**Automatic soldering machine for utility workshops**

**Who and why**
- Electricity and water utilities refurbish meters and relay boards in their own workshops. Hand soldering is slow and uneven.
- They need a benchtop machine with one iron and two work places, so that a fitter loads one while the other is soldered.
- They buy by framework tender, about 300 machines a year. Awards go mainly on price.

**Work**
- Boards up to 160 x 220 mm on each work place; 10 kg per place, nest included.
- The raised tip clears parts 80 mm tall.
- The iron approaches any joint from any side, at an angle that can be set from 20 to 35 degrees off vertical.
- A loaded move of 220 mm takes at most 0.7 s. Positions repeat within 0.1 mm.
- The head carries 3 kg of tooling, iron included.
- Solder wire of 0.5 to 1.2 mm from 1 kg reels, at up to 40 mm/s.
- Tip up to 450 °C, cleaned without the fitter.

**Place and supply**
- Everything, moving parts included, stays within 1000 mm wide, 750 mm deep and 900 mm high.
- At most 75 kg, for two people to lift.
- 230 V, 500 W; shop air at 4 bar.
- Indoors, with flux spatter and wire clippings.

**Safety**
- Emergency stop and protective earthing to EN 60204-1.
- The head must not drop when power fails.
- The workshop provides guarding and fume extraction.

**Upkeep**
- The workshop's fitters replace motors, bearings, drive parts and iron with hand tools.
- Tender rules ask that these wearing parts be catalogue sizes with more than one source.

**Cost**
- Works cost of at most 3,000 euros.

The designer's answer:

**What two boards and one fitter ask for**

The iron needs three straight motions, a turn about the vertical and a tilt. Tilt changes only with the job, so it is set by hand. With 10 kg of load and about 2 kg of table, each work place moves 12 kg. The head, with 3 kg of tooling, comes to much the same. Covering 220 mm in 0.7 s calls for about 500 mm/s and a start of at least 2 m/s².

**The tables move and the bridge stands still**

A bridge travelling over fixed tables would weigh about 24 kg, need a drive on each side and sweep over the fitter's hands. A turntable with two boards back to back needs a radius of √(160² + 110²) = 194 mm, and the head would still need both X and Y, one carried on the other. So the bridge is fixed and carries X, Z and rotation, while each table has its own Y axis and comes forward for loading.

The tables stand 248 mm apart and travel 300 mm. Their 180 x 250 mm fixtures sweep 550 mm of depth. X travels 500 mm, which covers both fixtures and the tip cleaner at the left. Z travels 100 mm, from 6 mm below the fixtures' faces to 94 mm above.

**One belt drive, used four times**

At 500 mm/s a screw of 10 mm lead turns at 3000 rpm, where a stepper has little torque left. A 20-tooth pulley of 3 mm pitch moves 60 mm a turn and needs only 500 rpm. Both Y axes, X and Z therefore share one kit: a 57 mm stepper, a 15 mm belt and two 15 mm profile rails. Servos would report lost steps, but the cost aim decides for open-loop steppers.

The motor gives 1.3 N m / 9.55 mm = 136 N at rest and about 65 N at full speed. Less 10 N of friction, 12 kg starts at 4.6 m/s², and 220 mm takes 0.22/0.5 + 0.5/4.6 = 0.55 s. On Z at most 5.7 kg hangs, or 56 N, against 80 N at 250 mm/s. A full step is 0.3 mm, so the drivers are set to eighth steps of 0.04 mm.

The belt is drawn to 70 N a run. That puts 140 N on a motor shaft that may bear 75 N. A steady with a bearing holds the shaft's far end and takes an estimated 85 N. The idler sits on a slotted block, drawn back by a jack screw at the axis's end.

**A frame that two people can lift**

The 75 kg limit and the cost aim favour aluminium profiles over a steel weldment. Two sides, two 40 x 40 x 5 mm tubes and an 8 mm floor plate form the base, squared by dowels. The columns are 35 x 120 mm, bolted to the base's outer faces and doweled to base and beam. From the upper base screws to the lower beam screws, 371 mm of column is free. A 65 N start sways the pair by 65 × 371³ / (24 × 69,000 × 253,000) = 0.01 mm, if the joints are rigid.

**The tip stays put while the iron turns and tilts**

The tip lies on the axis of a 15 mm steel quill, so a pad's upward push does not bend it. Dragging the tip does. With 3 N sideways, the 120 mm of quill between bearing and clamp gives 3 × (317³ − 197³) / (3 × 205,000 × 2485) = 0.05 mm at the tip. At 12 mm diameter it would be 0.12 mm. The quill runs in a preloaded pair of angular contact bearings, both in one bore.

A 42 mm stepper turns it through a 3:1 belt and gives 0.8 N m at 300 degrees/s. Bringing 3 kg at 60 mm radius to that speed in 0.1 s takes 0.0108 × 52 = 0.56 N m.

The tilt arc, of 162 mm radius, is centred on the tip. The arm's 40 mm tongue has 0.04 mm of play in the arc's groove: 0.04/40 × 162 = 0.16 mm at the tip, plus the play itself. Two dowels, 16.4 mm apart, fix the arc. Any play there would be ten times as large at the tip, so they are tight in both pieces. The iron slides 4 mm against a light spring, which softens its landing.

**Measuring out solder**

Spur gears of 19 and 57 teeth drive a 20 mm toothed wheel. One motor step feeds 0.1 mm of wire, where direct drive would feed 0.3 mm. At 290 degrees/s the wheel feeds 50 mm/s. A spring presses a grooved roller on the wire with about 9 N for 0.5 mm wire and 11 N for 1.2 mm. A switch reports when the wire runs out. The reel sits on the head, so that the wire's path from reel to feeder never changes.

For cleaning, the tip dips into brass wool beside the left table, and a 4 bar air jet blows off the dross.

**Stopping, earthing and eight moving cables**

The 24 V loads draw about 10 A, or 240 W; the iron adds 150 W. The stop button cuts the step pulses and the current of Z's brake at once. The drivers lose power 0.1 to 0.4 s later, after the brake has closed. The brake must hold 56 N × 9.55 mm = 0.53 N m. It also has to stop a moving head and will wear, so it is rated at twice that, 1.1 N m. Each earth conductor has its own stud on the floor plate.

Eight cables go to the head. Side by side they take 32 mm of the chain's 38 mm.

**What 300 machines a year pay for**

The base sides alone use 600 × 2.8 kg = 1.7 t of profile a year, enough for a die, and one die makes both hands. Y and Z channels share another. Moulds and castings would not pay back at this volume. Sheet parts are laser-cut and folded. Most pieces that hold guides or bearings are milled, with related bores and faces cut in one set-up.

Rails, belts, motors, bearings and most pulleys are catalogue sizes. The idlers are standard pulleys bored for two bearings.

**Putting it together and keeping it running**

The base is squared first, then the electrics go in. Y modules come from the bench, and get their covers once they are screwed down. Panels, columns and X module follow, then temperature controller, cleaner, head, chain, feeder, iron and tables. In service the iron unplugs at its handle, and belts are retensioned by the jack screws once the axis's cover is off and the idler block's screws are slack. For a Y belt, table and console come off first.

**Check against the brief**

- Volume of 300 a year: the processes need no moulds, but the milling hours have still to be worked out.
- Loading one board while the other is soldered: each table moves by itself. From a board's inner edge the turning iron holder reaches over the other table, so the buyer must be asked to guard hands there.
- Boards: met, 180 x 250 mm, all within the tip's reach.
- 10 kg a place: met by the drive; rail life to be tested.
- 80 mm parts: met, 94 mm.
- Any side: met by layout, to be tested. Over both fixtures the full turn is free of columns and temperature controller. At the left board's outer edge, leaning outward at 35 degrees, the cushion's screw hangs 64.5 × cos 35° − 19.75 × sin 35° = 41 mm above the tip. It would strike a tip cleaner 94 mm tall, which rises 49 mm above the board. At 82 mm the cleaner rises 37 mm and leaves 4 mm, a clearance still to be tested. Near the ends of X the arc could strike the temperature controller or a column, so software limits rotation there.
- Tilt: met, 14 to 42 degrees.
- 220 mm in 0.7 s: 0.55 s by calculation, to be tested.
- Repeatability of 0.1 mm: to be tested.
- 3 kg on the head: the motors suffice by calculation, with 24 N left on Z for friction and starts; to be tested.
- Wire and feed: met by layout, 50 mm/s; slip with 0.5 mm wire to be tested. Reels of 1 kg clear the head if they are at most 110 mm across, which the buyer has yet to confirm.
- 450 °C and unattended cleaning: provided for; to be tested.
- Size: met, about 900 mm wide with the head's sweep and a 110 mm reel, 660 mm deep with rear cables, 805 mm high.
- Mass: 65 kg estimated, to be weighed.
- 230 V, 500 W and 4 bar: met by calculation; 240 W at 88% supply efficiency and 150 W for the iron make about 425 W. That leaves 75 W for the temperature controller's own loss, still to be measured. The air regulator goes up to 7 bar.
- EN 60204-1: to be tested. On a power failure Z's brake closes by itself; that it holds 1.1 N m is to be tested too. In the 30 ms that it takes, a free head sinks 9.81 × 0.03² / 2 = 4 mm; whether the supply's charge holds the motor that long must be worked out.
- Flux and clippings: on the axes, covers, wipers and bearing shields are the only seals; to be tested.
- Upkeep: missed in part. Motors, belts and iron come off with hand tools, but bearings are pressed into their seats and need a puller, and a new idler pulley must be bored. A hand-turned puller with pressing sleeves must come with each machine. Before release the idlers must become catalogue ones with bearings built in; their fit on the post has to be worked out. Second sources, above all for the iron and for motors with 35 mm shafts, are to be confirmed.
- Cost: not costed; parts and working hours must be added up before release. The shared drive, open-loop steppers and profiles serve it.

Weak spots remain. Without encoders, lost steps go unnoticed until the next homing, so how often the machine homes must be fixed. Rotation has no brake. At the bottom of Z the tip can go 6 mm below the fixture's face, more than the 4 mm cushion absorbs, so a wrong program can bend a tip; Z's lower stop must rise until the cushion takes up the rest. The model still lacks the catalogue idlers and the puller.

design.py (build123d, millimetres) builds the pieces and their assembly, and ends with product, the parts list, where each made piece names the folder of its shop programs. Part 1 of 5:

FILE: design.py
"""Twin-table gantry soldering robot. x = 0 is the middle of the base, y = 0 the front edge of the deck."""

import math
from collections import defaultdict
from contextlib import contextmanager
from typing import NamedTuple

from build123d import *


def grid(us, vs):
    return [(u, v) for u in us for v in vs]


def both(half, middle=0):
    return (middle - half, middle + half)


def row(count, pitch, middle=0):
    return [middle + pitch * (k - (count - 1) / 2) for k in range(count)]


def sin(degrees):
    return math.sin(math.radians(degrees))


def cos(degrees):
    return math.cos(math.radians(degrees))


# Metric threads, their clearance holes and counterbores; ISO 2338 dowels; M3 clinch nuts
PITCH = {2: 0.4, 3: 0.5, 4: 0.7, 5: 0.8, 6: 1, 8: 1.25}
CLEAR = {3: 3.4, 4: 4.5, 5: 5.5, 6: 6.6, 8: 9}
SINK = {3: 6.5, 4: 8.2, 5: 10, 6: 12, 8: 14}
DOWEL_TIGHT, DOWEL_SLIP, CLINCH_HOLE = {4: 3.98, 5: 4.98}, {4: 4.03, 5: 5.03}, 4.2
SEAT_686, SEAT_623, SEAT_MF148, SEAT_7001 = 12.99, 9.99, 13.99, 27.99  # press fits of the outer rings
NEEDLE_SEAT = 2.13  # 0.03 of play for retaining compound
SHEET, THIN_SHEET, BEND_R, EDGE = 1.5, 1, 1.5, 0.3

# Base
BASE_W, BASE_H, BASE_Z, BASE_FRONT, BASE_L = 640, 120, 30, 4, 546
DECK_Z, BASE_REAR = BASE_Z + BASE_H, BASE_FRONT + BASE_L
SIDE_W, SIDE_WALL, SIDE_SLOTS, TOP_SLOT = 30, 3, (20, 100), 12
SIDE_X = BASE_W / 2 - SIDE_W
LIP_W, LIP_T, FLOOR_T, NUT_BAR_W, NUT_BAR_T = 18, 6, 8, 16, 8
FLOOR_Z = BASE_Z + LIP_T + FLOOR_T
FLOOR_SCREW_X, FLOOR_SCREW_Y = 281, row(4, 170, BASE_L / 2)
FOOT_D, FOOT_H, FOOT_X, FOOT_Y = 40, 14, 282, both(232, BASE_L / 2)
CROSS, CROSS_WALL, CROSS_L, CROSS_Y, CROSS_TOP = 40, 5, 554, (70, 463), 122.5
CROSS_SCREW_X, CROSS_SCREW_Y, LEDGE_W = 268, both(7.5), 30
FLOOR_PIN_Y, CROSS_PIN_X = both(170, BASE_L / 2), 273  # dowels keep the frame square
FLOOR_PIN_SLOT = 2  # each side's rear dowel locates it; the front one lies in a slot, and only lines it up
DECK_GAP, DECK_SEAL = 1, (1.5, 10)  # foam tape between each deck and Y module, squeezed by a third
DECK_SCREW_X, DECK_SCREW_Y, DECK_LIP = 283, both(105, BASE_L / 2) + both(255, BASE_L / 2), 12
REAR_SCREWS = grid([25], (6, 114))
CAP_T, CAP_LAP, CAP_SCREWS = 2, 18, grid([10], (40, 80))
CONSOLE = [(BASE_FRONT, 120), (0, 120), (-44, 76), (-44, 56), (-30, 43), (-30, 0), (BASE_FRONT, 0)]
CONSOLE_WALL, CONSOLE_FACE, CONSOLE_SLOPE = 2.5, -30, 45
CONSOLE_PORTS = [(0, 113.5), (-39, 66), (-25, 5)]
BUTTON_LINE, BUTTON_X, STOP_X = (-20, 100), (-116, 11, 61, 111, 161, 261), 211
BUTTON_HOLE, STOP_HOLE = 16.2, 22.3  # IEC 60947-5-1 panel holes
ROCKER_X, ROCKER_HOLE, SWITCH_Z = (167, 241), (28.2, 22.2), 21  # KCD4 cut-out
DSUB_X, DSUB_HOLE, DSUB_SCREWS = -240, (19.6, 11.4), both(12.5)  # DE-9 cut-out

# Electrics, on the floor plate and the rear panel
SUPPLY_AT, SUPPLY, SUPPLY_SCREWS, SUPPLY_THREAD = (0, 260), (115, 215, 30), grid(both(25), both(75)), 3  # LRS-350: no screw may go deeper
BOARD_AT, BOARD, BOARD_SCREWS, BOARD_LIFT = (-195, 250), (120, 180, 1.6), grid(both(55), (-85, 0, 85)), 10
BOARD_PLUGS = {**{f"J{n}": (44, y) for n, y in zip([*range(11, 17), *range(21, 27)], row(6, 12, -44) + row(6, 14, 35))},
               **{f"J{n}": (x, -80) for n, x in zip([2, 3, *range(31, 37)], [-42, *row(7, 10, 2)])},
               **{f"J{n}": (x, 80) for n, x in zip((8, 7, 6, 5, 4, 1), row(6, 14, -8))}}
DRIVER_AT, DRIVER, DRIVER_SCREWS = grid([205], row(6, 46, 264)), (96, 33, 56), grid(both(44), [0])
RELAY_AT, RELAY_SCREWS = (15, 108), grid(both(30), [0])
FUSE_AT, FUSE_WAYS, FUSE_TABS, FUSE_SCREWS = (-44, 121), row(3, 12), both(15), grid([0], both(22.5))
VALVE_AT, VALVE_SCREWS = (-225, 115), grid(both(10), [0])
DUCT_AT, DUCT, DUCT_SCREWS = grid(both(96), [250]), (50, 280, 25), grid([0], both(132))
TERMINAL_AT, TERMINAL_POLES, TERMINAL_SCREWS, CONSOLE_EARTH = (205, 101), row(4, 11), grid(both(28), [0]), (204, -12)
EARTH_STUDS = {"inlet": (240, 488, 0), "rear panel": (215, 488, 0), "console": (204, 32, 180), "supply": (60, 136, 90), "station": (250, 98, 0)}  # x, y and the way that the lug points
FAN, FAN_AT, FAN_SCREWS = 60, (0, 62), grid(both(25), both(25))
INLET_AT, INLET_HOLE, INLET_SCREWS = (230, 65), (27.5, 31.5), grid(both(18), [0])  # IEC 60320 C14, fused
CORD_AT, GLAND_AT, AIR_AT, REGULATOR_AT, PANEL_EARTH = (-252, 92), (-222, 92), (-190, 34), (-240, 38), (215, 26)
CORD_D = 8  # H05VV-F 3G1.5, in an M16 gland
VENTS = grid(row(5, 8, 170) + row(5, 8, -70), [55])

# Columns and beam
COLUMN_W, COLUMN_D, COLUMN_H, COLUMN_Y = 35, 120, 565, 427
COLUMN_IN, COLUMN_OUT, COLUMN_CELLS = 5, 3, [(-54, -18.5), (-15.5, 15.5), (18.5, 54)]
COLUMN_BOLTS, COLUMN_GROOVES = row(3, 40), (-53, -28, -12, 12, 28, 53)
COLUMN_CAP_SCREWS = grid([COLUMN_W / 2], both(57))
COLUMN_PINS, BEAM_PINS = grid(both(48), [BASE_H / 2]), grid(both(44.5), [-8])  # dowels square the bridge to the base
CABLE_HOLE, CABLE_HOLE_Z = 28, 100
BEAM_H, BEAM_Z, BEAM_Y, BEAM_BACK, BEAM_LIP, BEAM_WALL = 100, 545, 407, 76, 38, 4
BEAM_PORTS = grid(both(44), (4, -68))
BEAM_BACK_SCREWS = grid(row(4, 190, BASE_W / 2), both(44.5))
BEAM_WINDOW_X, BEAM_GLAND_X = -232, -190
X_COVER_L, X_COVER_H, X_COVER_CROWN, X_COVER_SCREW_X, X_COVER_SCREW_Z = 708, 76, 7, 347, both(16)
COLUMN_FRONT_HOLES = grid([12], both(41.5))

# The belt axis that X, both Y and Z share: u along it from the idler's end, v across, w up from the trough's floor
CHANNEL_W, CHANNEL_FLOOR, CHANNEL_WALL, CHANNEL_LIP = 120, 6, 4, 29
TROUGH_W, SEAT_H, SEAT_T, SHOULDER, WEB, MOUNT_V = 34, 14, 5, 2, 3.5, both(51)
RAIL_W, RAIL_H, RAIL_PITCH, GUIDE_H = 15, 10, 40, 16  # MGN15
LONG_BLOCK, LONG_BLOCK_SCREWS = 58.8, grid(both(12.5), both(12.5))  # MGN15H
SHORT_BLOCK, SHORT_BLOCK_SCREWS = 42.1, grid(both(10), both(12.5))  # MGN15C
SADDLE_W, SADDLE_T, SADDLE_GRIP = SEAT_H + GUIDE_H, 8, 4.5
NEMA23_SCREWS, NEMA23_PILOT = grid(both(23.57), both(23.57)), 38.1
NEMA17_SCREWS, NEMA17_PILOT = grid(both(15.5), both(15.5)), 22
PULLEY_TEETH, BELT_PITCH, PULLEY_D, PULLEY_GROOVE, PULLEY_FLANGE, PULLEY_W, PULLEY_H = 20, 3, 18.3, 1.9, 24, 6.5, 18  # HTD 3M
BELT_WIDTH, BELT_BACK, BELT_TOOTH, BELT_W = 15, 1.25, 1.2, 8
IDLER_U, IDLER_NOSE, IDLER_TAIL, IDLER_SCREWS, JACK_W = 34, 5.5, 9, grid([-19], both(10)), 4.5
IDLER_BEARINGS, POST_D, POST_FOOT, POST_PRESS = (8, 18), 6, 8, 8.04
CLAMP_L, CLAMP_GROOVES, CLAMP_W, CLAMP_V, JAW_T, FLAG_T = 19, 6, 1.5, 0.5, 3, 1  # it ends between two teeth, and clears the sensor while the buffers give
JAW_SCREWS, FLAG_SCREWS, CLAMP_SCREWS = grid([0], (5, 26.5)), grid(both(6), [5]), grid(both(5), [4.8])
CLAMP_LAND, FLAG_REACH, FLAG_PASS = BELT_W + BELT_WIDTH + 1, 19.5, 1.5
STEADY_U, STEADY_POST, STEADY_ARM, STEADY_WIDTH, STEADY_FOOT, STEADY_SCREWS = (-11, 32), (13.5, 20.5), (26, 29.2), 24, 9, grid([27], both(6.5))
STEADY_BEARING, STEADY_FLANGE, STEADY_SHIM = (8, 14, 4), (15.6, 0.8), (8.1, 10, 0.3)  # MF148, shut in between the arm and a shim on the pulley
SENSOR_SCREWS, SENSOR_EAR, SENSOR_LEAD = grid([0], both(9.5)), 3, 6.5
BUFFER_D, BUFFER_H, BUFFER_W, STOP_H = 15, 10, 33.5, 27


class BeltAxis(NamedTuple):
    name: str
    length: float
    centres: float  # idler to motor
    rail: float
    rail_v: float
    middle: float  # of the rails and of the travel
    travel: float
    saddle: float  # where it stands
    blocks: tuple
    home: int  # the end that has the sensor

    @property
    def motor(self):
        return IDLER_U + self.centres

    @property
    def sensor(self):
        return self.middle + self.home * (self.travel / 2 + FLAG_REACH - FLAG_PASS)

    @property
    def lead(self):
        return self.sensor + (12 if self.home > 0 else 0)

    @property
    def rail_holes(self):
        return row(math.ceil(self.rail / RAIL_PITCH), RAIL_PITCH)

    def stops(self, saddle, thick):
        """The middles of two blocks so thick, whose buffers a saddle so long meets at the ends of its travel."""
        return both((self.travel + saddle + thick) / 2 + BUFFER_H, self.middle)

    @property
    def block_screws(self):
        pattern = LONG_BLOCK_SCREWS if len(self.blocks) == 1 else SHORT_BLOCK_SCREWS
        return [p for at in grid(self.blocks, both(self.rail_v)) for p in moved(pattern, *at)]

    @property
    def range(self):
        return list(both(self.travel / 2, self.middle - self.saddle))


HEAD_X = -58
X_AXIS = BeltAxis("X", BASE_W, 573, 620, 30, BASE_W / 2, 500, BASE_W / 2 + HEAD_X, both(27), -1)
Y_AXIS = BeltAxis("Y", 538, 471, 360, 38, 238, 300, 357, (0,), 1)
Z_AXIS = BeltAxis("Z", 313, 240, 160, 38, 138, 100, 149, (0,), 1)  # on its lower buffer the tip is 6 below the fixtures' faces

# Y modules, tables and fixtures
Y_X, END_T, Y_TOP = 124, 4, 48.5
Y_START, Y_Z = BASE_FRONT + END_T, CROSS_TOP + CHANNEL_FLOOR
END_SCREWS, COVER_PORTS = grid(both(44), [28.5]), grid(both(54), [44.5])
END_BLOCK, END_BLOCK_V, Y_BUFFER_V, BELT_NOTCH = (12, 100, STOP_H), both(24.5), both(34), (26, 11)
Y_SADDLE_L, CHEEK_V, CHEEK_T, CHEEK_H = 132, 66, 10, 21.5
END_BLOCK_U = (*Y_AXIS.stops(Y_SADDLE_L, END_BLOCK[0]), Y_AXIS.length - END_BLOCK[0] / 2)
TABLE, TABLE_SCREWS, TABLE_GRID = (195, 170, 8), grid(both(37.5), both(CHEEK_V)), grid(row(7, 25), row(7, 25))
FIXTURE, FIXTURE_FACE, FIXTURE_IN, FIXTURE_BACK = (180, 250, 8), 3, 17, 40
FIXTURE_SCREWS, FIXTURE_EYE, FACE_SCREWS, FACE_SCREW_SEAT = grid([0], (-102.5, 22.5)), (0, 102.5), grid(both(75), both(90)), 4.8
FIXTURE_PINS, FIXTURE_PIN_H = {4: (-75, -2.5), 5: (75, -2.5)}, 3  # of two sizes, so that it goes on one way; short, so that it lifts off by one end

# Head
CARRIAGE_L, POST_V, POST_T, POST_H = 120, 43, 8, 20
HEAD_BOTTOM, HEAD_H, HEAD_D, HEAD_SHEET, HEAD_R, HEAD_FLOOR_T = 485, 320, 105, 1.2, 8, 2
HEAD_BACK = BEAM_Y - SADDLE_W - POST_H
Z_START, Z_Y = HEAD_BOTTOM + HEAD_FLOOR_T, HEAD_BACK - CHANNEL_FLOOR
HOOD_D, HOOD_H, WELL_Y, WELL_H, CLIP_OFFSET = 110, 85, -39, 16, 8.5
HEAD_SCREWS, HEAD_FLOOR_V, Z_WINDOW, Z_WINDOW_D = grid((25, 185, 270), [4.5]), both(36), (237, 43), 22
Z_SLIDE_L, Z_SLIDE_W, Z_STOP_T, Z_STOP_W, Z_STOP_V = 64, 110, 14, 38, -37
Z_STOP_U, Z_STOP_SCREW_V = Z_AXIS.stops(Z_SLIDE_L, Z_STOP_T), both(12.5, Z_STOP_V)
BRACKET_T, BRACKET_Z, BRACKET_H, BRACKET_SCREWS = 4, 620, 45, grid(both(48), (8, 35))
QUILL_X, QUILL_OUT, QUILL_D, QUILL_SEAT, QUILL_END, QUILL_TOP = -24, 27, 15, 12, 414, 652
QUILL_Y = Z_Y - SADDLE_W - SADDLE_T - QUILL_OUT

# R unit, from the underside of its housing
HOUSING_Z, HOUSING_W, HOUSING_H, HOUSING_FRONT, HOUSING_LIP = 568, 50, 48, 20, 3
HOUSING_SCREWS, HOUSING_PINS, HOUSING_LID_SCREWS = grid(both(19.5), (7, 33)), grid(both(19.5), [20]), grid(both(15), both(15))
R_BEARING, R_PLATE_T, R_CENTRES, R_TEETH, R_PULLEY_Z = (12, 28, 8), 4, 50.4, (20, 60), 53  # 7001; GT2 belt of 184
R_NUT_Z, R_NUT_H, R_SENSOR_X, R_FLAG_R, R_HOME = R_PULLEY_Z + 16, 6, 7, 22, 70

# Iron holder, from the tip
TIP_Z, TILT, CUSHION = 254, 20, 4
QUILL_CLAMP_Z, QUILL_CLAMP_H, QUILL_CLAMP_W, QUILL_CLAMP_X, LEG_T, LEG_H, QUILL_PINCH = 181, 16, 24, (-18, 24), 8, 28, 16
ARC_R, ARC_W, ARC_T, ARC_SPAN, ARC_SLOT = 162, 22, 8, (-4, 48), (12, 44)
ARC_SCREWS, ARC_PINS = [(6 * s, ARC_R + 4.5 * s) for s in (-1, 1)], [(6.5 * s, ARC_R - 5 * s) for s in (-1, 1)]
ARC_PIN_POSITION = 0.01  # both dowels are tight in arc and clamp, as any play there is ten times as much at the tip
GROOVE_W, GROOVE_DEPTH, GROOVE_START, TONGUE_L, TONGUE_H, TONGUE_PLAY = 10, 2, 6.5, 40, 1.7, 0.04
ARM_T, ARM_W, ARM_SPAN, ARM_LUG, ARM_SCREW_ANGLE = 8, 22, (64, 173), (90, 96), 2
ARM_X = QUILL_CLAMP_X[0] - ARC_T
MINI_RAIL, MINI_RAIL_Z, MINI_BLOCK, MINI_BLOCK_Z, MINI_H, MINI_SCREWS = 55, 115.5, 28.9, 124, 10, grid(both(5), both(7.5))  # MGN9C
SPRING_AT, SPRING_D, SPRING_WIRE, SPRING_L, SPRING_FREE, SPRING_COILS = (ARM_X - ARM_T / 2, -17), 5.5, 0.6, 22, 26, 14
SLIDE_T, SLIDE_H, SLIDE_RING, SLIDE_PINCH, SLIT = 5.5, 44, 12, 12, 2
CUSHION_STOP = (0, ARM_LUG[1] + SLIDE_H + CUSHION + 5 / 2)  # a dowel that the slide's back meets
HANDLE_D, BARREL_D, BARREL_COLLAR = 15, 11, 14
NEEDLE_ARM_Z, NEEDLE_ARM_T, NEEDLE_PINCH, ROD_AT, ROD_D, ROD_L = 66, 6, 15, (-11, 40), 5, 60
SWIVEL_W, SWIVEL_H, SWIVEL_OFFSET, NEEDLE_ANGLE, HOLDER_L, FEED_TUBE_D = 11, 10, 8, 55, 36, 4

# Wire feeder, from the lower left corner of its plate's face
FEEDER_X, FEEDER_Z, FEEDER_PLATE, FEEDER_HOLE, FEEDER_SLOT = 70, 525, (80, 6, 205), (70, 85), (16, 9)
SPINDLE_AT, SPINDLE_D, SPINDLE_L, COLLAR_D, COLLAR_L = (50, 192), 12, 86, 16, 14
CASE_X, CASE_D, CASE_Z, CASE_FOOT, CASE_POCKET, GEAR_WALL = (2, 64), 78, (32, 115), 9, 35, (15, 25)
CASE_SCREWS, FEED_COVER_SCREWS, FEED_PEEP = grid((22, 56), (64, 105)), grid((7, 54), (57, 95)), (51, 43)
FEED_MOTOR, FEED_TEETH, FEED_LEAN, GEAR_FACE, WHEEL_FACE = (-23, 32), (19, 57), 26, 5, 4
FEED_SHAFT = (FEED_MOTOR[0] - sum(FEED_TEETH) / 2 * sin(FEED_LEAN), FEED_MOTOR[1] + sum(FEED_TEETH) / 2 * cos(FEED_LEAN))
WHEEL_D, WHEEL_TEETH, WHEEL_MODULE, ROLLER_D, WIRE_AT = 20, 38, 0.5, 14, (72, -50)
GUIDE_ROLLERS, WIRE_GROOVE, WIRE_GROOVE_D = grid([-57.1], (88, 110)), 1.3, 13.6
RUN_OUT_AT, RUN_OUT_LIFT, RUN_OUT_T, RUN_OUT_SCREWS = (-35.8, 92), 5, 6.4, grid(both(4.75), [0])  # Omron SS microswitch
PINCH_GAP, PINCH_LIFT, PINCH_PLAY = 0.05, 1.5, 0.1  # without wire the roller stops short of the teeth
PINCH = (FEED_SHAFT[0] - (WHEEL_D + ROLLER_D) / 2 - PINCH_GAP, FEED_SHAFT[1])
PINCH_T, PINCH_W, PINCH_SPAN, PINCH_SEAT, KEEPER_SCREWS = 7, 10, (-14.5, 7), -4, grid([-9], both(8))
PINCH_SPRING_D, PINCH_SPRING_L, PINCH_SPRING_FREE, PINCH_SPRING_COILS, PLUNGER_L = 4.5, 8, 10, 5, 3  # 3.8 N/mm: 9 N on 0.5 wire, 11 N on 1.2
EYELET_Z, EYELET_D, EYELET_SCREWS = 121, 4, grid((-69, -45), [110])
GEAR_LID_SCREWS, FEED_MODULE, BACKLASH, HUB_D, HUB_L = [(-8, 106), (-68, 106), (-52, 18)], 1, 0.1, 14, 5.5
FEED_SHAFT_D, FEED_SHAFT_L, FEED_FLAT, FEED_FLAT_L, HUB_PLAY = 6, 77, 2.5, 6, 0.02
OUTLET, OUTLET_Z, OUTLET_SCREWS = (16, 21, 19), 35, grid([-60], (40, 49))

# Cable chain
LINK_PITCH, LINK_H, LINK_W, LINK_IN, LINK_BEND, LINKS, LINKS_AT_REST = 20, 19.6, 48, 38, 28, 35, 11
CHAIN_START, CHAIN_Y, CHAIN_Z, CHAIN_LIFT = -180, 442, 607, 17.25  # the bend begins CHAIN_LIFT links from the fixed end
CHAIN_SCREWS = grid([17], both(12))
TRAY_X, TRAY_W, TRAY_H, TRAY_SCREWS = (-208, 318), 72, 8, grid((-100, 100, 300), [30])

# Temperature controller and its clamp plates
STATION, STATION_Y, STATION_Z = (118, 170, 292), 330, 167
CLAMP_PLATE_W, CLAMP_PLATE_T, CLAMP_PLATE_Y = 112, 5, both(44)
UPPER_PLATE, LOWER_PLATE = ((325, 440), (333, 432)), ((157, 252), (176, 244))  # from and to, and the heights of the screws

# Tip cleaner, from the middle of its lower front edge
CLEANER, CLEANER_AT, CLEANER_BASE, CLEANER_BASE_T = (54, 110, 82), (-266, 235), ((-47, 62), (-10, 114)), 6  # so low that the cushion's screw passes over it
CLEANER_PILLARS, HOOD_SCREWS, DROSS_TRAY, DROSS_Y = grid(both(11), (33, 85)), grid((20, 90), [10]), (35, 92, 20), 55
WOOL_D, WOOL_H, WOOL_CLIP, FINGER_HOLE, FINGER_HOLE_Z = 32, 25, (26, 22), 20, 41
CLEANER_BOLTS = grid([-SIDE_X - TOP_SLOT - CLEANER_AT[0]], (15, 90))
AIR_HOLE, AIR_PORT, NOZZLE_BORE, NOZZLE_NECK, NOZZLE_L = (-7, 23), (-13, 16), 2, 19.5, 28
ROD_FOOT_AT, ROD_FOOT, ROD_FOOT_SCREWS, CLEANER_ROD = (-6, 48), (24, 14, 14), grid((1, 8), [0]), (-6, -8)

WAYS = {"X": (1, 0, 0), "Y": (0, 1, 0), "Z": (0, 0, 1)}
CUT = Mode.SUBTRACT


def moved(points, du, dv):
    return [(u + du, v + dv) for u, v in points]


def swapped(points):
    return [(v, u) for u, v in points]


def across(axis, at=0):
    """The sketch plane square to an axis: (y, z) across X, (x, z) across Y, (x, y) across Z."""
    return {"X": Plane.YZ.offset(at), "Y": Plane.XZ.offset(-at), "Z": Plane.XY.offset(at)}[axis]


def patch(us, vs, radius=0, mode=Mode.ADD):
    """A rectangle between limits, in the open sketch."""
    size = abs(us[1] - us[0]), abs(vs[1] - vs[0])
    with Locations((sum(us) / 2, sum(vs) / 2)):
        RectangleRounded(*size, radius, mode=mode) if radius else Rectangle(*size, mode=mode)


def discs(points, d, mode=Mode.ADD):
    with Locations(*points):
        Circle(d / 2, mode=mode)


def block(xs, ys, zs, mode=Mode.ADD):
    with Locations((sum(xs) / 2, sum(ys) / 2, sum(zs) / 2)):
        Box(*(abs(b - a) for a, b in (xs, ys, zs)), mode=mode)


def bosses(axis, points, d, start, end, mode=Mode.ADD):
    with Locations(across(axis, (start + end) / 2)), Locations(*points):
        Cylinder(d / 2, abs(end - start), mode=mode)


def holes(axis, points, d, start, end):
    bosses(axis, points, d, start, end, CUT)


def tapped(axis, points, size, mouth, end):
    """Blind threads, drilled three pitches deeper."""
    holes(axis, points, size, mouth, end)
    holes(axis, points, round(size - PITCH[size], 1), end, end + math.copysign(3 * PITCH[size], end - mouth))


def counterbored(axis, points, size, mouth, seat, end):
    holes(axis, points, SINK[size], mouth, seat)
    holes(axis, points, CLEAR[size], seat, end)


def turned(*outline, mode=Mode.ADD):
    """A revolve about Z through (diameter, z)."""
    with BuildSketch(Plane.XZ) as half:
        Polygon(*[(d / 2, z) for d, z in outline], align=None)
    revolve(half.sketch, Axis.Z, mode=mode)


def hexagon(flats, start, end, mode=Mode.ADD):
    with BuildSketch(across("Z", start)) as section:
        RegularPolygon(flats / 2, 6, major_radius=False)
    extrude(section.sketch, end - start, mode=mode)


def wall_section(outside, thickness, radius):
    """A wall of one thickness, left of the line through the points, with that inside radius at each bend."""
    points = [Vector(*p) for p in outside]
    ways = [(b - a).normalized() for a, b in zip(points, points[1:])]
    lefts = [Vector(-w.Y, w.X) for w in ways]
    inside = [p + (a + b) * (thickness / (1 + a.dot(b))) for p, a, b in zip(points, [lefts[0], *lefts], [*lefts, lefts[-1]])]
    with BuildSketch() as section:
        Polygon(*points, *inside[::-1], align=None)
        for k in range(1, len(points) - 1):
            tight, wide = (inside[k], points[k]) if ways[k - 1].cross(ways[k]).Z > 0 else (points[k], inside[k])
            fillet(section.vertices().sort_by_distance(tight)[0], radius)
            fillet(section.vertices().sort_by_distance(wide)[0], radius + thickness)
    return section.sketch


def folded(axis, outside, start, end, thickness=SHEET, radius=BEND_R):
    extrude(across(axis, start) * wall_section(outside, thickness, radius), end - start, dir=WAYS[axis])


def gear_section(module, teeth, backlash):
    """Involute teeth of 20 degrees, the first on +x."""
    pitch = module * teeth / 2
    base, root, tip = pitch * cos(20), pitch - 1.25 * module, pitch + module
    involute = lambda r: math.degrees(math.tan(math.acos(base / r)) - math.acos(base / r))
    half = lambda r: 90 / teeth - math.degrees(backlash / 2 / pitch) + involute(pitch) - involute(max(r, base))
    spot = lambda r, a: (r * cos(a), r * sin(a))
    foot = max(base, root)
    with BuildSketch() as section:
        with BuildLine():
            for a in (360 * k / teeth for k in range(teeth)):
                for side in (-1, 1):
                    ThreePointArc(*[spot(r, a + side * half(r)) for r in (foot, (foot + tip) / 2, tip)])
                    if foot > root:
                        Line(spot(root, a + side * half(root)), spot(foot, a + side * half(foot)))
                ThreePointArc(spot(tip, a - half(tip)), spot(tip, a), spot(tip, a + half(tip)))
                ThreePointArc(spot(root, a + half(root)), spot(root, a + 180 / teeth), spot(root, a + 360 / teeth - half(root)))
        make_face()
    return section.sketch


O = [(0, 0)]

# ---------------------------------------------------------------- Base


def make_floor_plate():
    with BuildPart() as plate:
        with BuildSketch():
            patch(both(SIDE_X - 0.5), (0, BASE_L), 2)
        extrude(amount=FLOOR_T)
        holes("Z", grid(both(FOOT_X), FOOT_Y), 8, 0, FLOOR_T)
        holes("Z", grid(both(FLOOR_SCREW_X), FLOOR_SCREW_Y), 5, 0, FLOOR_T)
        holes("Z", grid(both(FLOOR_SCREW_X), FLOOR_PIN_Y), DOWEL_TIGHT[4], 0, FLOOR_T)
        holes("Z", moved(SUPPLY_SCREWS, *SUPPLY_AT), CLEAR[4], 0, FLOOR_T)
        holes("Z", [stud[:2] for stud in EARTH_STUDS.values()], 4, 0, FLOOR_T)
        holes("Z", moved(RELAY_SCREWS, *RELAY_AT) + [p for at in DUCT_AT for p in moved(DUCT_SCREWS, *at)], 4, 0, FLOOR_T)
        holes("Z", [p for at in DRIVER_AT for p in moved(DRIVER_SCREWS, *at)] + moved(FUSE_SCREWS, *FUSE_AT), 3, 0, FLOOR_T)
        holes("Z", moved(BOARD_SCREWS, *BOARD_AT) + moved(VALVE_SCREWS, *VALVE_AT) + moved(TERMINAL_SCREWS, *TERMINAL_AT), 3, 0, FLOOR_T)
    return plate.part


def side_section():
    ledge = CROSS_TOP - CROSS - BASE_Z
    with BuildSketch() as section:
        patch((0, SIDE_W), (0, BASE_H))
        fillet(section.vertices().group_by(Axis.X)[-1], 1.5)
        patch((-LIP_W, 0), (0, LIP_T))
        patch((-LEDGE_W, 0), (ledge - LIP_T, ledge))
        patch((-DECK_LIP, 0), (BASE_H - SHEET - 5, BASE_H - SHEET))
        for z in SIDE_SLOTS:
            patch((SIDE_W - 3, SIDE_W), both(4.25, z), mode=CUT)
            patch((SIDE_W - 4 - NUT_BAR_T, SIDE_W - 3), both(NUT_BAR_W / 2 + 0.25, z), 0.5, CUT)
        patch(both(2.5, TOP_SLOT), (BASE_H - 2.5, BASE_H), mode=CUT)
        patch(both(3.7, TOP_SLOT), (BASE_H - 7, BASE_H - 2.5), mode=CUT)
        for width, heights in ((12, (3, 31)), (21, (34, 86)), (12, (89, 110))):
            patch((SIDE_WALL, SIDE_WALL + width), heights, 1, CUT)
    return section.sketch


def make_base_side_right():
    ledge, (front_pin, rear_pin) = CROSS_TOP - CROSS - BASE_Z, grid([FLOOR_SCREW_X - SIDE_X], FLOOR_PIN_Y)
    with BuildPart() as side:
        extrude(across("Y") * side_section(), BASE_L, dir=WAYS["Y"])
        holes("Z", grid([FLOOR_SCREW_X - SIDE_X], FLOOR_SCREW_Y), CLEAR[5], 0, LIP_T)
        holes("Z", grid([FOOT_X - SIDE_X], FOOT_Y), CLEAR[8], 0, LIP_T)
        holes("Z", [(CROSS_SCREW_X - SIDE_X, y + dy - BASE_FRONT) for y in CROSS_Y for dy in CROSS_SCREW_Y], 6, ledge - LIP_T, ledge)
        holes("Z", grid([DECK_SCREW_X - SIDE_X], DECK_SCREW_Y), 3, BASE_H - 8, BASE_H)
        holes("X", CAP_SCREWS, 4, SIDE_W - 2 * SIDE_WALL, SIDE_W)
        holes("Z", [rear_pin], DOWEL_SLIP[4], 0, LIP_T)
        with BuildSketch(), Locations(front_pin):
            SlotCenterToCenter(FLOOR_PIN_SLOT, DOWEL_SLIP[4], rotation=90)
        extrude(amount=LIP_T, mode=CUT)
        holes("Z", moved(grid([CROSS_PIN_X], CROSS_Y), -SIDE_X, -BASE_FRONT), DOWEL_TIGHT[4], ledge - LIP_T, ledge)
        holes("X", moved(COLUMN_PINS, COLUMN_Y - BASE_FRONT, 0), DOWEL_TIGHT[5], SIDE_W - 2 * SIDE_WALL, SIDE_W)
        tapped("Y", REAR_SCREWS, 4, BASE_L, BASE_L - 10)
    return side.part


def make_base_side_left():
    with BuildPart() as side:
        mirror(make_base_side_right(), Plane.YZ)
        holes("X", [(COLUMN_Y - BASE_FRONT, CABLE_HOLE_Z - BASE_Z)], CABLE_HOLE, -SIDE_W, 0)
    return side.part


def make_cross_member():
    with BuildPart() as tube:
        with BuildSketch(across("X", -CROSS_L / 2)):
            patch(both(CROSS / 2), (0, CROSS))
            patch(both(CROSS / 2 - CROSS_WALL), (CROSS_WALL, CROSS - CROSS_WALL), mode=CUT)
        extrude(amount=CROSS_L)
        counterbored("Z", grid(both(CROSS_SCREW_X), CROSS_SCREW_Y), 6, CROSS, CROSS_WALL, 0)
        holes("Z", O + [(x + v, 0) for x in both(Y_X) for v in MOUNT_V], 4, CROSS - CROSS_WALL, CROSS)
        holes("Z", grid(both(Y_X), [0]), DOWEL_TIGHT[4], CROSS - CROSS_WALL, CROSS)
        holes("Z", grid(both(CROSS_PIN_X), [0]), DOWEL_SLIP[4], 0, CROSS)
    return tube.part


def make_nut_bar():
    with BuildPart() as bar:
        with BuildSketch():
            Rectangle(110, NUT_BAR_W)
        extrude(amount=NUT_BAR_T)
        holes("Z", grid(COLUMN_BOLTS, [0]), 8, 0, NUT_BAR_T)
    return bar.part


def console_section():
    with BuildSketch() as section:
        add(wall_section(CONSOLE, CONSOLE_WALL, 2))
        discs(CONSOLE_PORTS, 7)
    return section.sketch


SLOPE = Pos(0, *BUTTON_LINE) * Rot(CONSOLE_SLOPE, 0, 0)


def make_console():
    with BuildPart() as console:
        extrude(across("X", -BASE_W / 2) * console_section(), BASE_W, dir=WAYS["X"])
        with BuildSketch(Plane(SLOPE)):
            discs(grid(BUTTON_X, [0]), BUTTON_HOLE)
            discs([(STOP_X, 0)], STOP_HOLE)
        extrude(amount=-CONSOLE_WALL, mode=CUT)
        with BuildSketch(across("Y", CONSOLE_FACE)):
            with Locations(*grid(ROCKER_X, [SWITCH_Z])):
                RectangleRounded(*ROCKER_HOLE, 2.5)
            with Locations((DSUB_X, SWITCH_Z)):
                RectangleRounded(*DSUB_HOLE, 2.5)
        extrude(amount=-CONSOLE_WALL, mode=CUT)
        holes("Y", moved(grid(DSUB_SCREWS, [0]), DSUB_X, SWITCH_Z), 3, CONSOLE_FACE, CONSOLE_FACE + CONSOLE_WALL)
        holes("Z", [CONSOLE_EARTH], CLEAR[4], 0, CONSOLE_WALL)
        for end in both(BASE_W / 2):
            tapped("X", CONSOLE_PORTS, 3, end, end - math.copysign(8, end))
    return console.part


def make_console_cap():
    with BuildPart() as cap:
        with BuildSketch() as outline:
            Polygon((BASE_FRONT + CAP_LAP, BASE_H), *CONSOLE[1:-1], (BASE_FRONT + CAP_LAP, 0), align=None)
            fillet(outline.vertices(), 3)
        extrude(amount=CAP_T)
        holes("Z", CONSOLE_PORTS, CLEAR[3], 0, CAP_T)
        holes("Z", moved(CAP_SCREWS, BASE_FRONT, 0), CLEAR[4], 0, CAP_T)
    return cap.part


DECK_DROP, DECK_EDGE = DECK_Z - CROSS_TOP, Y_X + CHANNEL_W / 2 + DECK_GAP


def make_deck_right():
    with BuildPart() as deck:
        folded("Y", [(SIDE_X - DECK_EDGE - 0.5, 0), (0, 0), (0, -DECK_DROP)], 0, BASE_L)
        holes("Z", grid([DECK_SCREW_X - DECK_EDGE], DECK_SCREW_Y), CLEAR[3], -SHEET, 0)
    return deck.part


def make_deck_left():
    with BuildPart() as deck:
        mirror(make_deck_right(), Plane.YZ)
        holes("Z", moved([AIR_HOLE], CLEANER_AT[0] + DECK_EDGE, CLEANER_AT[1] - BASE_FRONT), 10, -SHEET, 0)
    return deck.part


def make_deck_middle():
    half = Y_X - CHANNEL_W / 2 - DECK_GAP
    with BuildPart() as deck:
        folded("Y", [(half, -DECK_DROP + 0.5), (half, 0), (-half, 0), (-half, -DECK_DROP + 0.5)], 0, BASE_L)
        holes("Z", [(0, y - BASE_FRONT) for y in CROSS_Y], CLEAR[4], -SHEET, 0)
    return deck.part


def make_rear_panel():
    with BuildPart() as panel:
        with BuildSketch():
            patch(both(BASE_W / 2), (0, BASE_H), 2)
            discs([(s * (SIDE_X + a), z) for s in (-1, 1) for a, z in REAR_SCREWS] + moved(FAN_SCREWS, *FAN_AT) + [PANEL_EARTH], CLEAR[4], CUT)
            discs([GLAND_AT, AIR_AT], 12.3, CUT)
            discs([CORD_AT], 16.3, CUT)
            discs([REGULATOR_AT], BUTTON_HOLE, CUT)
            discs(moved(INLET_SCREWS, *INLET_AT), CLEAR[3], CUT)
            with Locations(INLET_AT):
                RectangleRounded(*INLET_HOLE, 2, mode=CUT)
            with Locations(*VENTS, *moved(grid(row(6, 7), [0]), *FAN_AT)):
                SlotOverall(44, 4, rotation=90, mode=CUT)
        extrude(amount=SHEET)
    return panel.part


def make_controller_board():
    with BuildPart() as board:
        with BuildSketch():
            Rectangle(*BOARD[:2])
            discs(BOARD_SCREWS, 3.2, CUT)
        extrude(amount=BOARD[2])
    return board.part


# ---------------------------------------------------------------- Bridge


def column_section():
    with BuildSketch() as section:
        patch((0, COLUMN_W), both(COLUMN_D / 2), 1.5)
        for cell in COLUMN_CELLS:
            patch((COLUMN_IN, COLUMN_W - COLUMN_OUT), cell, 0.5, CUT)
        for y in COLUMN_GROOVES:
            patch((COLUMN_W - 0.8, COLUMN_W), both(1.5, y), mode=CUT)
    return section.sketch


def on_column(points):
    """Points (v, w) of the beam's section as (y, z) of a column."""
    return [(BEAM_Y - w - COLUMN_Y, BEAM_Z + v - BASE_Z) for v, w in points]


X_BUFFERS = grid(both(19), [SADDLE_W + 1])


def make_column_right():
    front, middle = -COLUMN_D / 2, BEAM_Z - BASE_Z
    with BuildPart() as column:
        extrude(column_section(), COLUMN_H)
        counterbored("X", grid(COLUMN_BOLTS, SIDE_SLOTS), 8, COLUMN_W, COLUMN_IN, 0)
        counterbored("X", on_column(BEAM_PORTS), 5, COLUMN_W, COLUMN_IN, 0)
        holes("X", on_column(X_BUFFERS), 4, 0, COLUMN_IN)
        holes("X", COLUMN_PINS + on_column(BEAM_PINS), DOWEL_SLIP[5], 0, COLUMN_IN)
        holes("X", on_column(BEAM_PINS), CLEAR[5], COLUMN_W - COLUMN_OUT, COLUMN_W)
        holes("Y", moved(grid([X_COVER_SCREW_X], X_COVER_SCREW_Z), -BASE_W / 2, middle), 3, front, COLUMN_CELLS[0][0])
        holes("Y", moved(COLUMN_FRONT_HOLES, 0, middle), 4.5, front, COLUMN_CELLS[0][0])
        tapped("Z", COLUMN_CAP_SCREWS, 3, COLUMN_H, COLUMN_H - 7)
    return column.part


def make_column_left():
    with BuildPart() as column:
        mirror(make_column_right(), Plane.YZ)
        holes("X", grid([0], (CABLE_HOLE_Z - BASE_Z, BEAM_Z - BASE_Z)), CABLE_HOLE, -COLUMN_IN, 0)
        counterbored("X", on_column([(0, JACK_W)]), 4, -COLUMN_W, -COLUMN_IN, 0)
        holes("X", moved(grid(CLAMP_PLATE_Y, UPPER_PLATE[1] + LOWER_PLATE[1]), 0, -BASE_Z), CLEAR[4], -COLUMN_W, 0)
    return column.part


def make_column_cap():
    with BuildPart() as cap:
        with BuildSketch():
            patch((0, COLUMN_W), both(COLUMN_D / 2), 1.5)
        extrude(amount=CAP_T)
        holes("Z", COLUMN_CAP_SCREWS, CLEAR[3], 0, CAP_T)
    return cap.part


def channel_section(axis):
    """A trough for the belt between two hollow rail seats, each with a shoulder that lines its rail up."""
    beam = axis is X_AXIS
    half, wall, lip = (BEAM_H / 2, 2, BEAM_LIP) if beam else (CHANNEL_W / 2, CHANNEL_WALL, CHANNEL_LIP)
    shoulder = axis.rail_v - RAIL_W / 2
    with BuildSketch() as section:
        patch((0, half), (-CHANNEL_FLOOR, 0))
        patch((TROUGH_W / 2, half), (0, SEAT_H))
        patch((half - wall, half), (SEAT_H, lip))
        patch((shoulder - SHOULDER, shoulder), (SEAT_H, SEAT_H + SHOULDER))
        patch((TROUGH_W / 2 + WEB, 39 if beam else half - wall), (0, SEAT_H - SEAT_T), 0.5, CUT)
        if beam:
            patch((half - BEAM_WALL, half), (-BEAM_BACK, 0))
            patch((39, half), (-BEAM_BACK, -BEAM_BACK + 13))
            patch((39, half), (BEAM_PINS[0][1] - 4.5, 0))
        mirror(about=Plane.YZ)
    return section.sketch


def channel(axis):
    """The extrusion with the holes of its drive."""
    extrude(across("X") * channel_section(axis), axis.length, dir=WAYS["X"])
    holes("Z", moved(grid(axis.rail_holes, both(axis.rail_v)), axis.middle, 0), 3, SEAT_H - SEAT_T, SEAT_H)
    holes("Z", [(axis.motor, 0)], NEMA23_PILOT + 0.1, -CHANNEL_FLOOR, SEAT_H)
    holes("Z", moved(NEMA23_SCREWS + STEADY_SCREWS, axis.motor, 0) + moved(IDLER_SCREWS, IDLER_U, 0), 4, -CHANNEL_FLOOR, 0)
    holes("Z", moved(SENSOR_SCREWS, axis.sensor, 0), 3, -CHANNEL_FLOOR, 0)
    holes("Z", [(axis.lead, 0)], SENSOR_LEAD, -CHANNEL_FLOOR, 0)
    holes("Y", moved(JAW_SCREWS[:1], axis.saddle, 0), SINK[3], TROUGH_W / 2, CHANNEL_W / 2)  # the belt jaw's lower screw and its key pass here


def make_beam():
    top = (BEAM_H / 2 - BEAM_WALL, BEAM_H / 2)
    tray = TRAY_SCREWS + [(CHAIN_START - u, v) for u, v in CHAIN_SCREWS]
    with BuildPart() as beam:
        channel(X_AXIS)
        tapped("X", BEAM_PORTS, 5, 0, 13)
        tapped("X", BEAM_PORTS, 5, BASE_W, BASE_W - 13)
        for end, inward in ((0, 1), (BASE_W, -1)):
            holes("X", BEAM_PINS, DOWEL_TIGHT[5], end, floor := end + 6 * inward)
            with Locations(across("X", floor + 0.7 * inward)), Locations(*BEAM_PINS):  # the drill's point
                Cone(*(2.4, 0.1)[::inward], 1.4, mode=CUT)
        tapped("Z", BEAM_BACK_SCREWS, 3, -BEAM_BACK, -BEAM_BACK + 6)
        holes("Y", [(BASE_W / 2 + x, BEAM_Y - CHAIN_Y - y) for x, y in tray], 3, 39, top[1])
        with BuildSketch(across("Y", top[1])):
            patch(both(20, BASE_W / 2 + BEAM_WINDOW_X), both(22, BEAM_Y - CHAIN_Y), 6)
        extrude(amount=top[1] - top[0], mode=CUT)
    return beam.part


def make_beam_back():
    with BuildPart() as back:
        with BuildSketch():
            patch((0.5, BASE_W - 0.5), both(BEAM_H / 2), 2)
            discs(BEAM_BACK_SCREWS, CLEAR[3], CUT)
            discs([(BASE_W / 2 + BEAM_GLAND_X, -20)], 12.3, CUT)
        extrude(amount=SHEET)
    return back.part


def x_cover_section():
    half, flat, crown = X_COVER_H / 2, 21, -X_COVER_CROWN
    with BuildSketch() as section:
        with BuildLine():
            Polyline((crown + 2.5, flat), (crown + 2.5, 0), (crown, 0), (crown, flat))
            TangentArc((crown, flat), (-2.5, half), tangent=(0, 1))
            Line((-2.5, half), (0, half))
            TangentArc((crown + 2.5, flat), (0, half), tangent=(0, 1))
        make_face()
        patch((crown + 1, 0), both(3, X_COVER_SCREW_Z[1]))
        mirror(about=Plane.XZ)
    return section.sketch


def make_x_cover():
    with BuildPart() as cover:
        extrude(across("X", -X_COVER_L / 2) * x_cover_section(), X_COVER_L, dir=WAYS["X"])
        holes("Y", grid(both(X_COVER_SCREW_X), X_COVER_SCREW_Z), CLEAR[3], -X_COVER_CROWN, 0)
    return cover.part


def make_chain_tray():
    with BuildPart() as tray:
        folded("X", [(-TRAY_W / 2, TRAY_H), (-TRAY_W / 2, 0), (TRAY_W / 2, 0), (TRAY_W / 2, TRAY_H)], *TRAY_X)
        holes("Z", TRAY_SCREWS + [(CHAIN_START - u, v) for u, v in CHAIN_SCREWS], CLEAR[3], 0, SHEET)
    return tray.part


def clamp_plate(span, screws):
    with BuildPart() as plate:
        with BuildSketch():
            patch(both(CLAMP_PLATE_W / 2), (0, span[1] - span[0]), 4)
        extrude(amount=CLAMP_PLATE_T)
        holes("Z", moved(grid(CLAMP_PLATE_Y, screws), 0, -span[0]), CLEAR[4], 0, CLAMP_PLATE_T)
    return plate.part


def make_upper_clamp_plate():
    return clamp_plate(*UPPER_PLATE)


def make_lower_clamp_plate():
    return clamp_plate(*LOWER_PLATE)


# ---------------------------------------------------------------- Belt drive


def make_idler_block():
    with BuildPart() as part:
        with BuildSketch():
            patch((-30, 8), both(TROUGH_W / 2 - 0.3), 2)
        extrude(amount=IDLER_TAIL)
        block((-13, 8), both(TROUGH_W / 2), (IDLER_NOSE, IDLER_TAIL), CUT)
        with BuildSketch(), Locations(*IDLER_SCREWS):
            SlotCenterToCenter(4, CLEAR[4])
        extrude(amount=IDLER_TAIL, mode=CUT)
        holes("Z", O, POST_FOOT, 0, IDLER_NOSE)
        tapped("X", [(0, JACK_W)], 4, -30, -18)
    return part.part


def make_idler_post():
    seat, top = IDLER_BEARINGS[0], IDLER_BEARINGS[1] + 4.9
    with BuildPart() as post:
        turned((0, 0.3), (7.4, 0.3), (POST_PRESS, 0.9), (POST_PRESS, IDLER_NOSE), (10, IDLER_NOSE), (10, IDLER_NOSE + 1.5), (8, IDLER_NOSE + 1.5), (8, seat),
               (POST_D, seat), (POST_D, top - 0.3), (5.6, top), (0, top))
        tapped("Z", O, 4, top, top - 10)
    return post.part


def make_shaft_steady():
    """Holds the motor shaft's end in a bearing, which takes 85 of the belt's 140 N and leaves the motor 55 of the 75 that it may bear."""
    (nose, heel), (under, top) = STEADY_U, STEADY_ARM
    with BuildPart() as steady:
        with BuildSketch():
            patch(STEADY_U, both(STEADY_WIDTH / 2), 3)
        extrude(amount=top)
        block((nose, STEADY_POST[0]), both(STEADY_WIDTH / 2), (0, under), CUT)
        block((STEADY_POST[1], heel), both(STEADY_WIDTH / 2), (STEADY_FOOT, top), CUT)
        turned((0, under), (SEAT_MF148 + 2 * EDGE, under), (SEAT_MF148, under + EDGE), (SEAT_MF148, top), (0, top), mode=CUT)
        holes("Z", STEADY_SCREWS, CLEAR[4], 0, STEADY_FOOT)
    return steady.part


def sleeve(bore, outside, length):
    with BuildPart() as part:
        with BuildSketch():
            Circle(outside / 2)
            Circle(bore / 2, mode=CUT)
        extrude(amount=length)
    return part.part


def make_idler_spacer():
    return sleeve(POST_D + 0.1, 8, IDLER_BEARINGS[1] - IDLER_BEARINGS[0] - 5)


def make_belt_clamp():
    """With its jaw, a fork that is lowered over the belt: the grooves run out below, and the jaw is screwed to the land above them."""
    face, along = PULLEY_D / 2, both(CLAMP_L / 2)
    with BuildPart() as clamp:
        block(along, (CLAMP_V, face), (CLAMP_W, SADDLE_W))
        block(along, (face, face + BELT_BACK), (CLAMP_LAND, SADDLE_W))
        with BuildSketch(across("Y", face)):
            patch(along, (CLAMP_W, BELT_W))
            with Locations(*grid(row(CLAMP_GROOVES, BELT_PITCH), [BELT_W + BELT_WIDTH / 2 - 1])):
                SlotOverall(BELT_WIDTH + 3, 2, rotation=90)  # the belt's teeth lie in these
        extrude(amount=BELT_TOOTH, mode=CUT)
        holes("Y", JAW_SCREWS + FLAG_SCREWS, 3, CLAMP_V, face + BELT_BACK)
        tapped("Z", CLAMP_SCREWS, 3, SADDLE_W, SADDLE_W - 7)
    return clamp.part


def make_belt_jaw():
    with BuildPart() as jaw:
        with BuildSketch():
            patch(both(CLAMP_L / 2), (CLAMP_W, SADDLE_W - 0.5), 1.5)
        extrude(amount=JAW_T)
        holes("Z", JAW_SCREWS, CLEAR[3], 0, JAW_T)
    return jaw.part


def make_home_flag():
    with BuildPart() as flag:
        with BuildSketch():
            patch(both(FLAG_REACH), (4.5, 10), 1)
            patch(both(CLAMP_L / 2), (CLAMP_W, 10), 1)
            discs(FLAG_SCREWS, CLEAR[3], CUT)
        extrude(amount=FLAG_T)
    return flag.part


def saddle_holes(axis):
    counterbored("Z", axis.block_screws + CLAMP_SCREWS, 3, SADDLE_T, SADDLE_GRIP, 0)


# ---------------------------------------------------------------- Y modules


def make_y_channel():
    with BuildPart() as part:
        channel(Y_AXIS)
        counterbored("Z", moved(grid(CROSS_Y, MOUNT_V), -Y_START, 0), 4, SEAT_H, 0, -CHANNEL_FLOOR)
        holes("Z", grid(END_BLOCK_U, END_BLOCK_V), 4, SEAT_H - SEAT_T, SEAT_H)
        holes("Z", moved(grid(CROSS_Y, [0]), -Y_START, 0), DOWEL_SLIP[4], -CHANNEL_FLOOR, 0)
    return part.part


def make_y_end_block():
    thick, wide, high = END_BLOCK
    with BuildPart() as part:
        with BuildSketch(across("X", -thick / 2)):
            patch(both(wide / 2), (0, high))
            discs(grid(both(Y_AXIS.rail_v - RAIL_W / 2), [0]), 6.5, CUT)  # over the rail shoulders
            patch(both(BELT_NOTCH[0] / 2), both(BELT_NOTCH[1]), 3, CUT)
        extrude(amount=thick)
        holes("X", moved(END_SCREWS, 0, -SEAT_H), 5, *both(thick / 2))
        holes("X", grid(Y_BUFFER_V, [BUFFER_W - SEAT_H]), 4, *both(thick / 2))
        holes("Z", grid([0], END_BLOCK_V), CLEAR[4], 0, high)
    return part.part

def make_y_end_plate():
    with BuildPart() as plate:
        with BuildSketch():
            patch(both(CHANNEL_W / 2), (-CHANNEL_FLOOR, Y_TOP), 1.5)
        extrude(amount=END_T)
        holes("Z", END_SCREWS, CLEAR[5], 0, END_T)
        holes("Z", COVER_PORTS, CLEAR[3], 0, END_T)
        holes("Z", [(0, JACK_W)], CLEAR[4], 0, END_T)
    return plate.part


def y_cover_section():
    half, skirt = CHANNEL_W / 2, SADDLE_W + SADDLE_T + 1
    with BuildSketch() as section:
        add(wall_section([(half, skirt), (half, Y_TOP), (-half, Y_TOP), (-half, skirt)], 2, 0.5))
        for v, w in COVER_PORTS:
            patch(both(2.8, v), (w - 2.8, Y_TOP - 0.5), 1)
    return section.sketch


def make_y_cover():
    with BuildPart() as cover:
        extrude(across("X") * y_cover_section(), Y_AXIS.length, dir=WAYS["X"])
        tapped("X", COVER_PORTS, 3, 0, 8)
        tapped("X", COVER_PORTS, 3, Y_AXIS.length, Y_AXIS.length - 8)
    return cover.part


def make_y_saddle():
    with BuildPart() as saddle:
        with BuildSketch():
            Rectangle(Y_SADDLE_L, 2 * CHEEK_V + CHEEK_T)
        extrude(amount=CHEEK_H)
        block(both(Y_SADDLE_L / 2), both(CHEEK_V - CHEEK_T / 2), (SADDLE_T, CHEEK_H), CUT)
        saddle_holes(Y_AXIS)
        tapped("Z", TABLE_SCREWS, 4, CHEEK_H, CHEEK_H - 10)
        holes("Z", grid([0], both(CHEEK_V)), DOWEL_TIGHT[4], CHEEK_H - 7, CHEEK_H)
    return saddle.part


def make_table():
    wide, deep, thick = TABLE
    with BuildPart() as table:
        with BuildSketch():
            RectangleRounded(wide, deep, 3)
        extrude(amount=thick)
        holes("Z", TABLE_GRID + [p for x in both(FIXTURE_IN) for p in moved(FIXTURE_SCREWS, x, FIXTURE_BACK)], 4, 0, thick)
        for size, pin in FIXTURE_PINS.items():
            holes("Z", moved(grid(both(FIXTURE_IN), [FIXTURE_BACK]), *pin), DOWEL_TIGHT[size], 0, thick)
        holes("Z", grid(both(CHEEK_V), [0]), DOWEL_SLIP[4], 0, thick)
        counterbored("Z", swapped(TABLE_SCREWS), 4, thick, 3.5, 0)
    return table.part


def fixture_plate(thickness, pin_play):
    wide, deep, _ = FIXTURE
    with BuildSketch() as outline:
        RectangleRounded(wide, deep, 5)
        discs(grid([0], both(deep / 2 + 48)), 120, CUT)  # finger scallops
    extrude(outline.sketch, thickness)
    for size, pin in FIXTURE_PINS.items():
        holes("Z", [pin], size + pin_play, 0, thickness)
    holes("Z", [FIXTURE_EYE], 10, 0, thickness)


def make_fixture():
    thick = FIXTURE[2]
    with BuildPart() as plate:
        fixture_plate(thick, 0.1)
        holes("Z", FIXTURE_SCREWS, CLEAR[4], 0, thick)
        counterbored("Z", FACE_SCREWS, 3, 0, FACE_SCREW_SEAT, thick)
    return plate.part


def make_fixture_face():
    """Screwed on from below; the fixture's own screws lie sunk in it, so that a board lies flat anywhere."""
    with BuildPart() as plate:
        fixture_plate(FIXTURE_FACE, 0.3)
        holes("Z", FIXTURE_SCREWS, SINK[4], 0, FIXTURE_FACE)
        holes("Z", FACE_SCREWS, 3, 0, FIXTURE_FACE)
    return plate.part


# ---------------------------------------------------------------- Head


def make_x_carriage():
    with BuildPart() as carriage:
        with BuildSketch():
            Rectangle(CARRIAGE_L, 2 * POST_V + POST_T)
        extrude(amount=SADDLE_T)
        with BuildSketch():  # posts that pass above and below the beam's cover
            for u, v in grid(row(3, CARRIAGE_L / 2 - 8), both(POST_V)):
                patch(both(8, u), both(POST_T / 2, v))
        extrude(amount=POST_H)
        saddle_holes(X_AXIS)
        tapped("Z", grid(MOUNT_V, both(POST_V)), 4, POST_H, POST_H - 10)
        holes("Z", grid([0], both(POST_V)), DOWEL_TIGHT[4], POST_H - 7, POST_H)
    return carriage.part


def make_z_channel():
    posts = both(POST_V, BEAM_Z - Z_START)
    with BuildPart() as part:
        channel(Z_AXIS)
        counterbored("Z", grid(posts, MOUNT_V), 4, SEAT_H, 0, -CHANNEL_FLOOR)
        holes("Z", grid(posts, [0]), DOWEL_SLIP[4], -CHANNEL_FLOOR, 0)
        holes("Z", moved(swapped(BRACKET_SCREWS), BRACKET_Z - Z_START, 0), 4, -CHANNEL_FLOOR, 0)
        holes("Z", grid(Z_STOP_U, Z_STOP_SCREW_V), 4, SEAT_H - SEAT_T, SEAT_H)
        holes("Z", moved(swapped(CLAMP_SCREWS), BEAM_Z - Z_START, 0), CLEAR[4], -CHANNEL_FLOOR, 0)  # a key reaches the X belt's clamp through these
        holes("Z", [Z_WINDOW], Z_WINDOW_D, -CHANNEL_FLOOR, SEAT_H + SHOULDER)
        tapped("X", grid(HEAD_FLOOR_V, [-CHANNEL_FLOOR / 2]), 3, 0, 7)
        for side in (-1, 1):
            holes("Y", HEAD_SCREWS, 3, side * CHANNEL_W / 2, side * (CHANNEL_W / 2 - CHANNEL_WALL))
    return part.part


def make_z_stop():
    with BuildPart() as stop:
        with BuildSketch(across("X", -Z_STOP_T / 2)):
            patch(both(Z_STOP_W / 2, Z_STOP_V), (0, STOP_H))
            discs([(RAIL_W / 2 - Z_AXIS.rail_v, 0)], 6.5, CUT)  # over the rail's shoulder
        extrude(amount=Z_STOP_T)
        holes("X", [(Z_STOP_V, BUFFER_W - SEAT_H)], 4, *both(Z_STOP_T / 2))
        counterbored("Z", grid([0], Z_STOP_SCREW_V), 4, STOP_H, STOP_H - 4.5, 0)
    return stop.part


def on_slide(points):
    """Points (x, z) of the R unit as (u, v) of the Z slide."""
    return [(HOUSING_Z + z - Z_START - Z_AXIS.saddle, -QUILL_X - x) for x, z in points]


R_SENSOR_AT = (R_SENSOR_X, R_NUT_Z + R_NUT_H + FLAG_T / 2)


def make_z_slide():
    with BuildPart() as slide:
        with BuildSketch() as outline:
            Rectangle(Z_SLIDE_L, Z_SLIDE_W)
            patch((on_slide(O)[0][0], 0), (-5, Z_SLIDE_W / 2))
            fillet(outline.vertices(), 6)
        extrude(amount=SADDLE_T)
        saddle_holes(Z_AXIS)
        holes("Z", on_slide(HOUSING_SCREWS), 4, 0, SADDLE_T)
        holes("Z", on_slide(HOUSING_PINS), DOWEL_TIGHT[4], 0, SADDLE_T)
        holes("Z", on_slide(moved(SENSOR_SCREWS, *R_SENSOR_AT)), 3, 0, SADDLE_T)
    return slide.part


def make_quill_housing():
    with BuildPart() as housing:
        with BuildSketch():
            patch(both(HOUSING_W / 2), (-HOUSING_FRONT, QUILL_OUT))
        extrude(amount=HOUSING_H)
        holes("Z", O, SEAT_7001, HOUSING_LIP, HOUSING_H)
        chamfer(housing.edges().filter_by(GeomType.CIRCLE).sort_by(Axis.Z)[-1], EDGE)
        holes("Z", O, R_BEARING[1] - 4, 0, HOUSING_LIP)
        counterbored("Y", HOUSING_SCREWS, 4, -HOUSING_FRONT, -HOUSING_FRONT + 4, QUILL_OUT)
        holes("Y", HOUSING_PINS, DOWEL_SLIP[4], QUILL_OUT - 7, QUILL_OUT)
        tapped("Z", HOUSING_LID_SCREWS, 3, HOUSING_H, HOUSING_H - 7)
    return housing.part


QUILL_THREAD = (R_NUT_Z - HOUSING_LIP - 2, QUILL_TOP - HOUSING_Z - HOUSING_LIP)  # M12 x 1, from the shoulder
QUILL_FLAT = 5  # from the axis


def make_quill():
    end, top = QUILL_END - HOUSING_Z - HOUSING_LIP, QUILL_THREAD[1]
    with BuildPart() as quill:
        turned((0, end), (QUILL_D - 2, end), (QUILL_D, end + 1), (QUILL_D, 0), (QUILL_SEAT, 0), (QUILL_SEAT, top - 1), (QUILL_SEAT - 2, top), (0, top))
        block(both(6), (-QUILL_SEAT / 2, -QUILL_FLAT), (R_PULLEY_Z - HOUSING_LIP, top), CUT)  # for the pulley's set screw and the flag
        holes("X", [(0, TIP_Z + QUILL_CLAMP_Z + QUILL_CLAMP_H / 2 - HOUSING_Z - HOUSING_LIP)], DOWEL_SLIP[4], *both(QUILL_D / 2))  # a cross pin sets the holder's height and angle
    return quill.part


R_SPACER_L = HOUSING_H - HOUSING_LIP - 2 * R_BEARING[2]  # both spacers are ground together, so that the locknut brings the matched bearings to their preload


def make_bearing_spacer():
    return sleeve(24, R_BEARING[1] - 0.1, R_SPACER_L)


def make_quill_spacer():
    return sleeve(QUILL_SEAT + 0.2, 16, R_SPACER_L)


def make_pulley_spacer():
    return sleeve(QUILL_SEAT + 0.2, 16, R_PULLEY_Z - HOUSING_H)
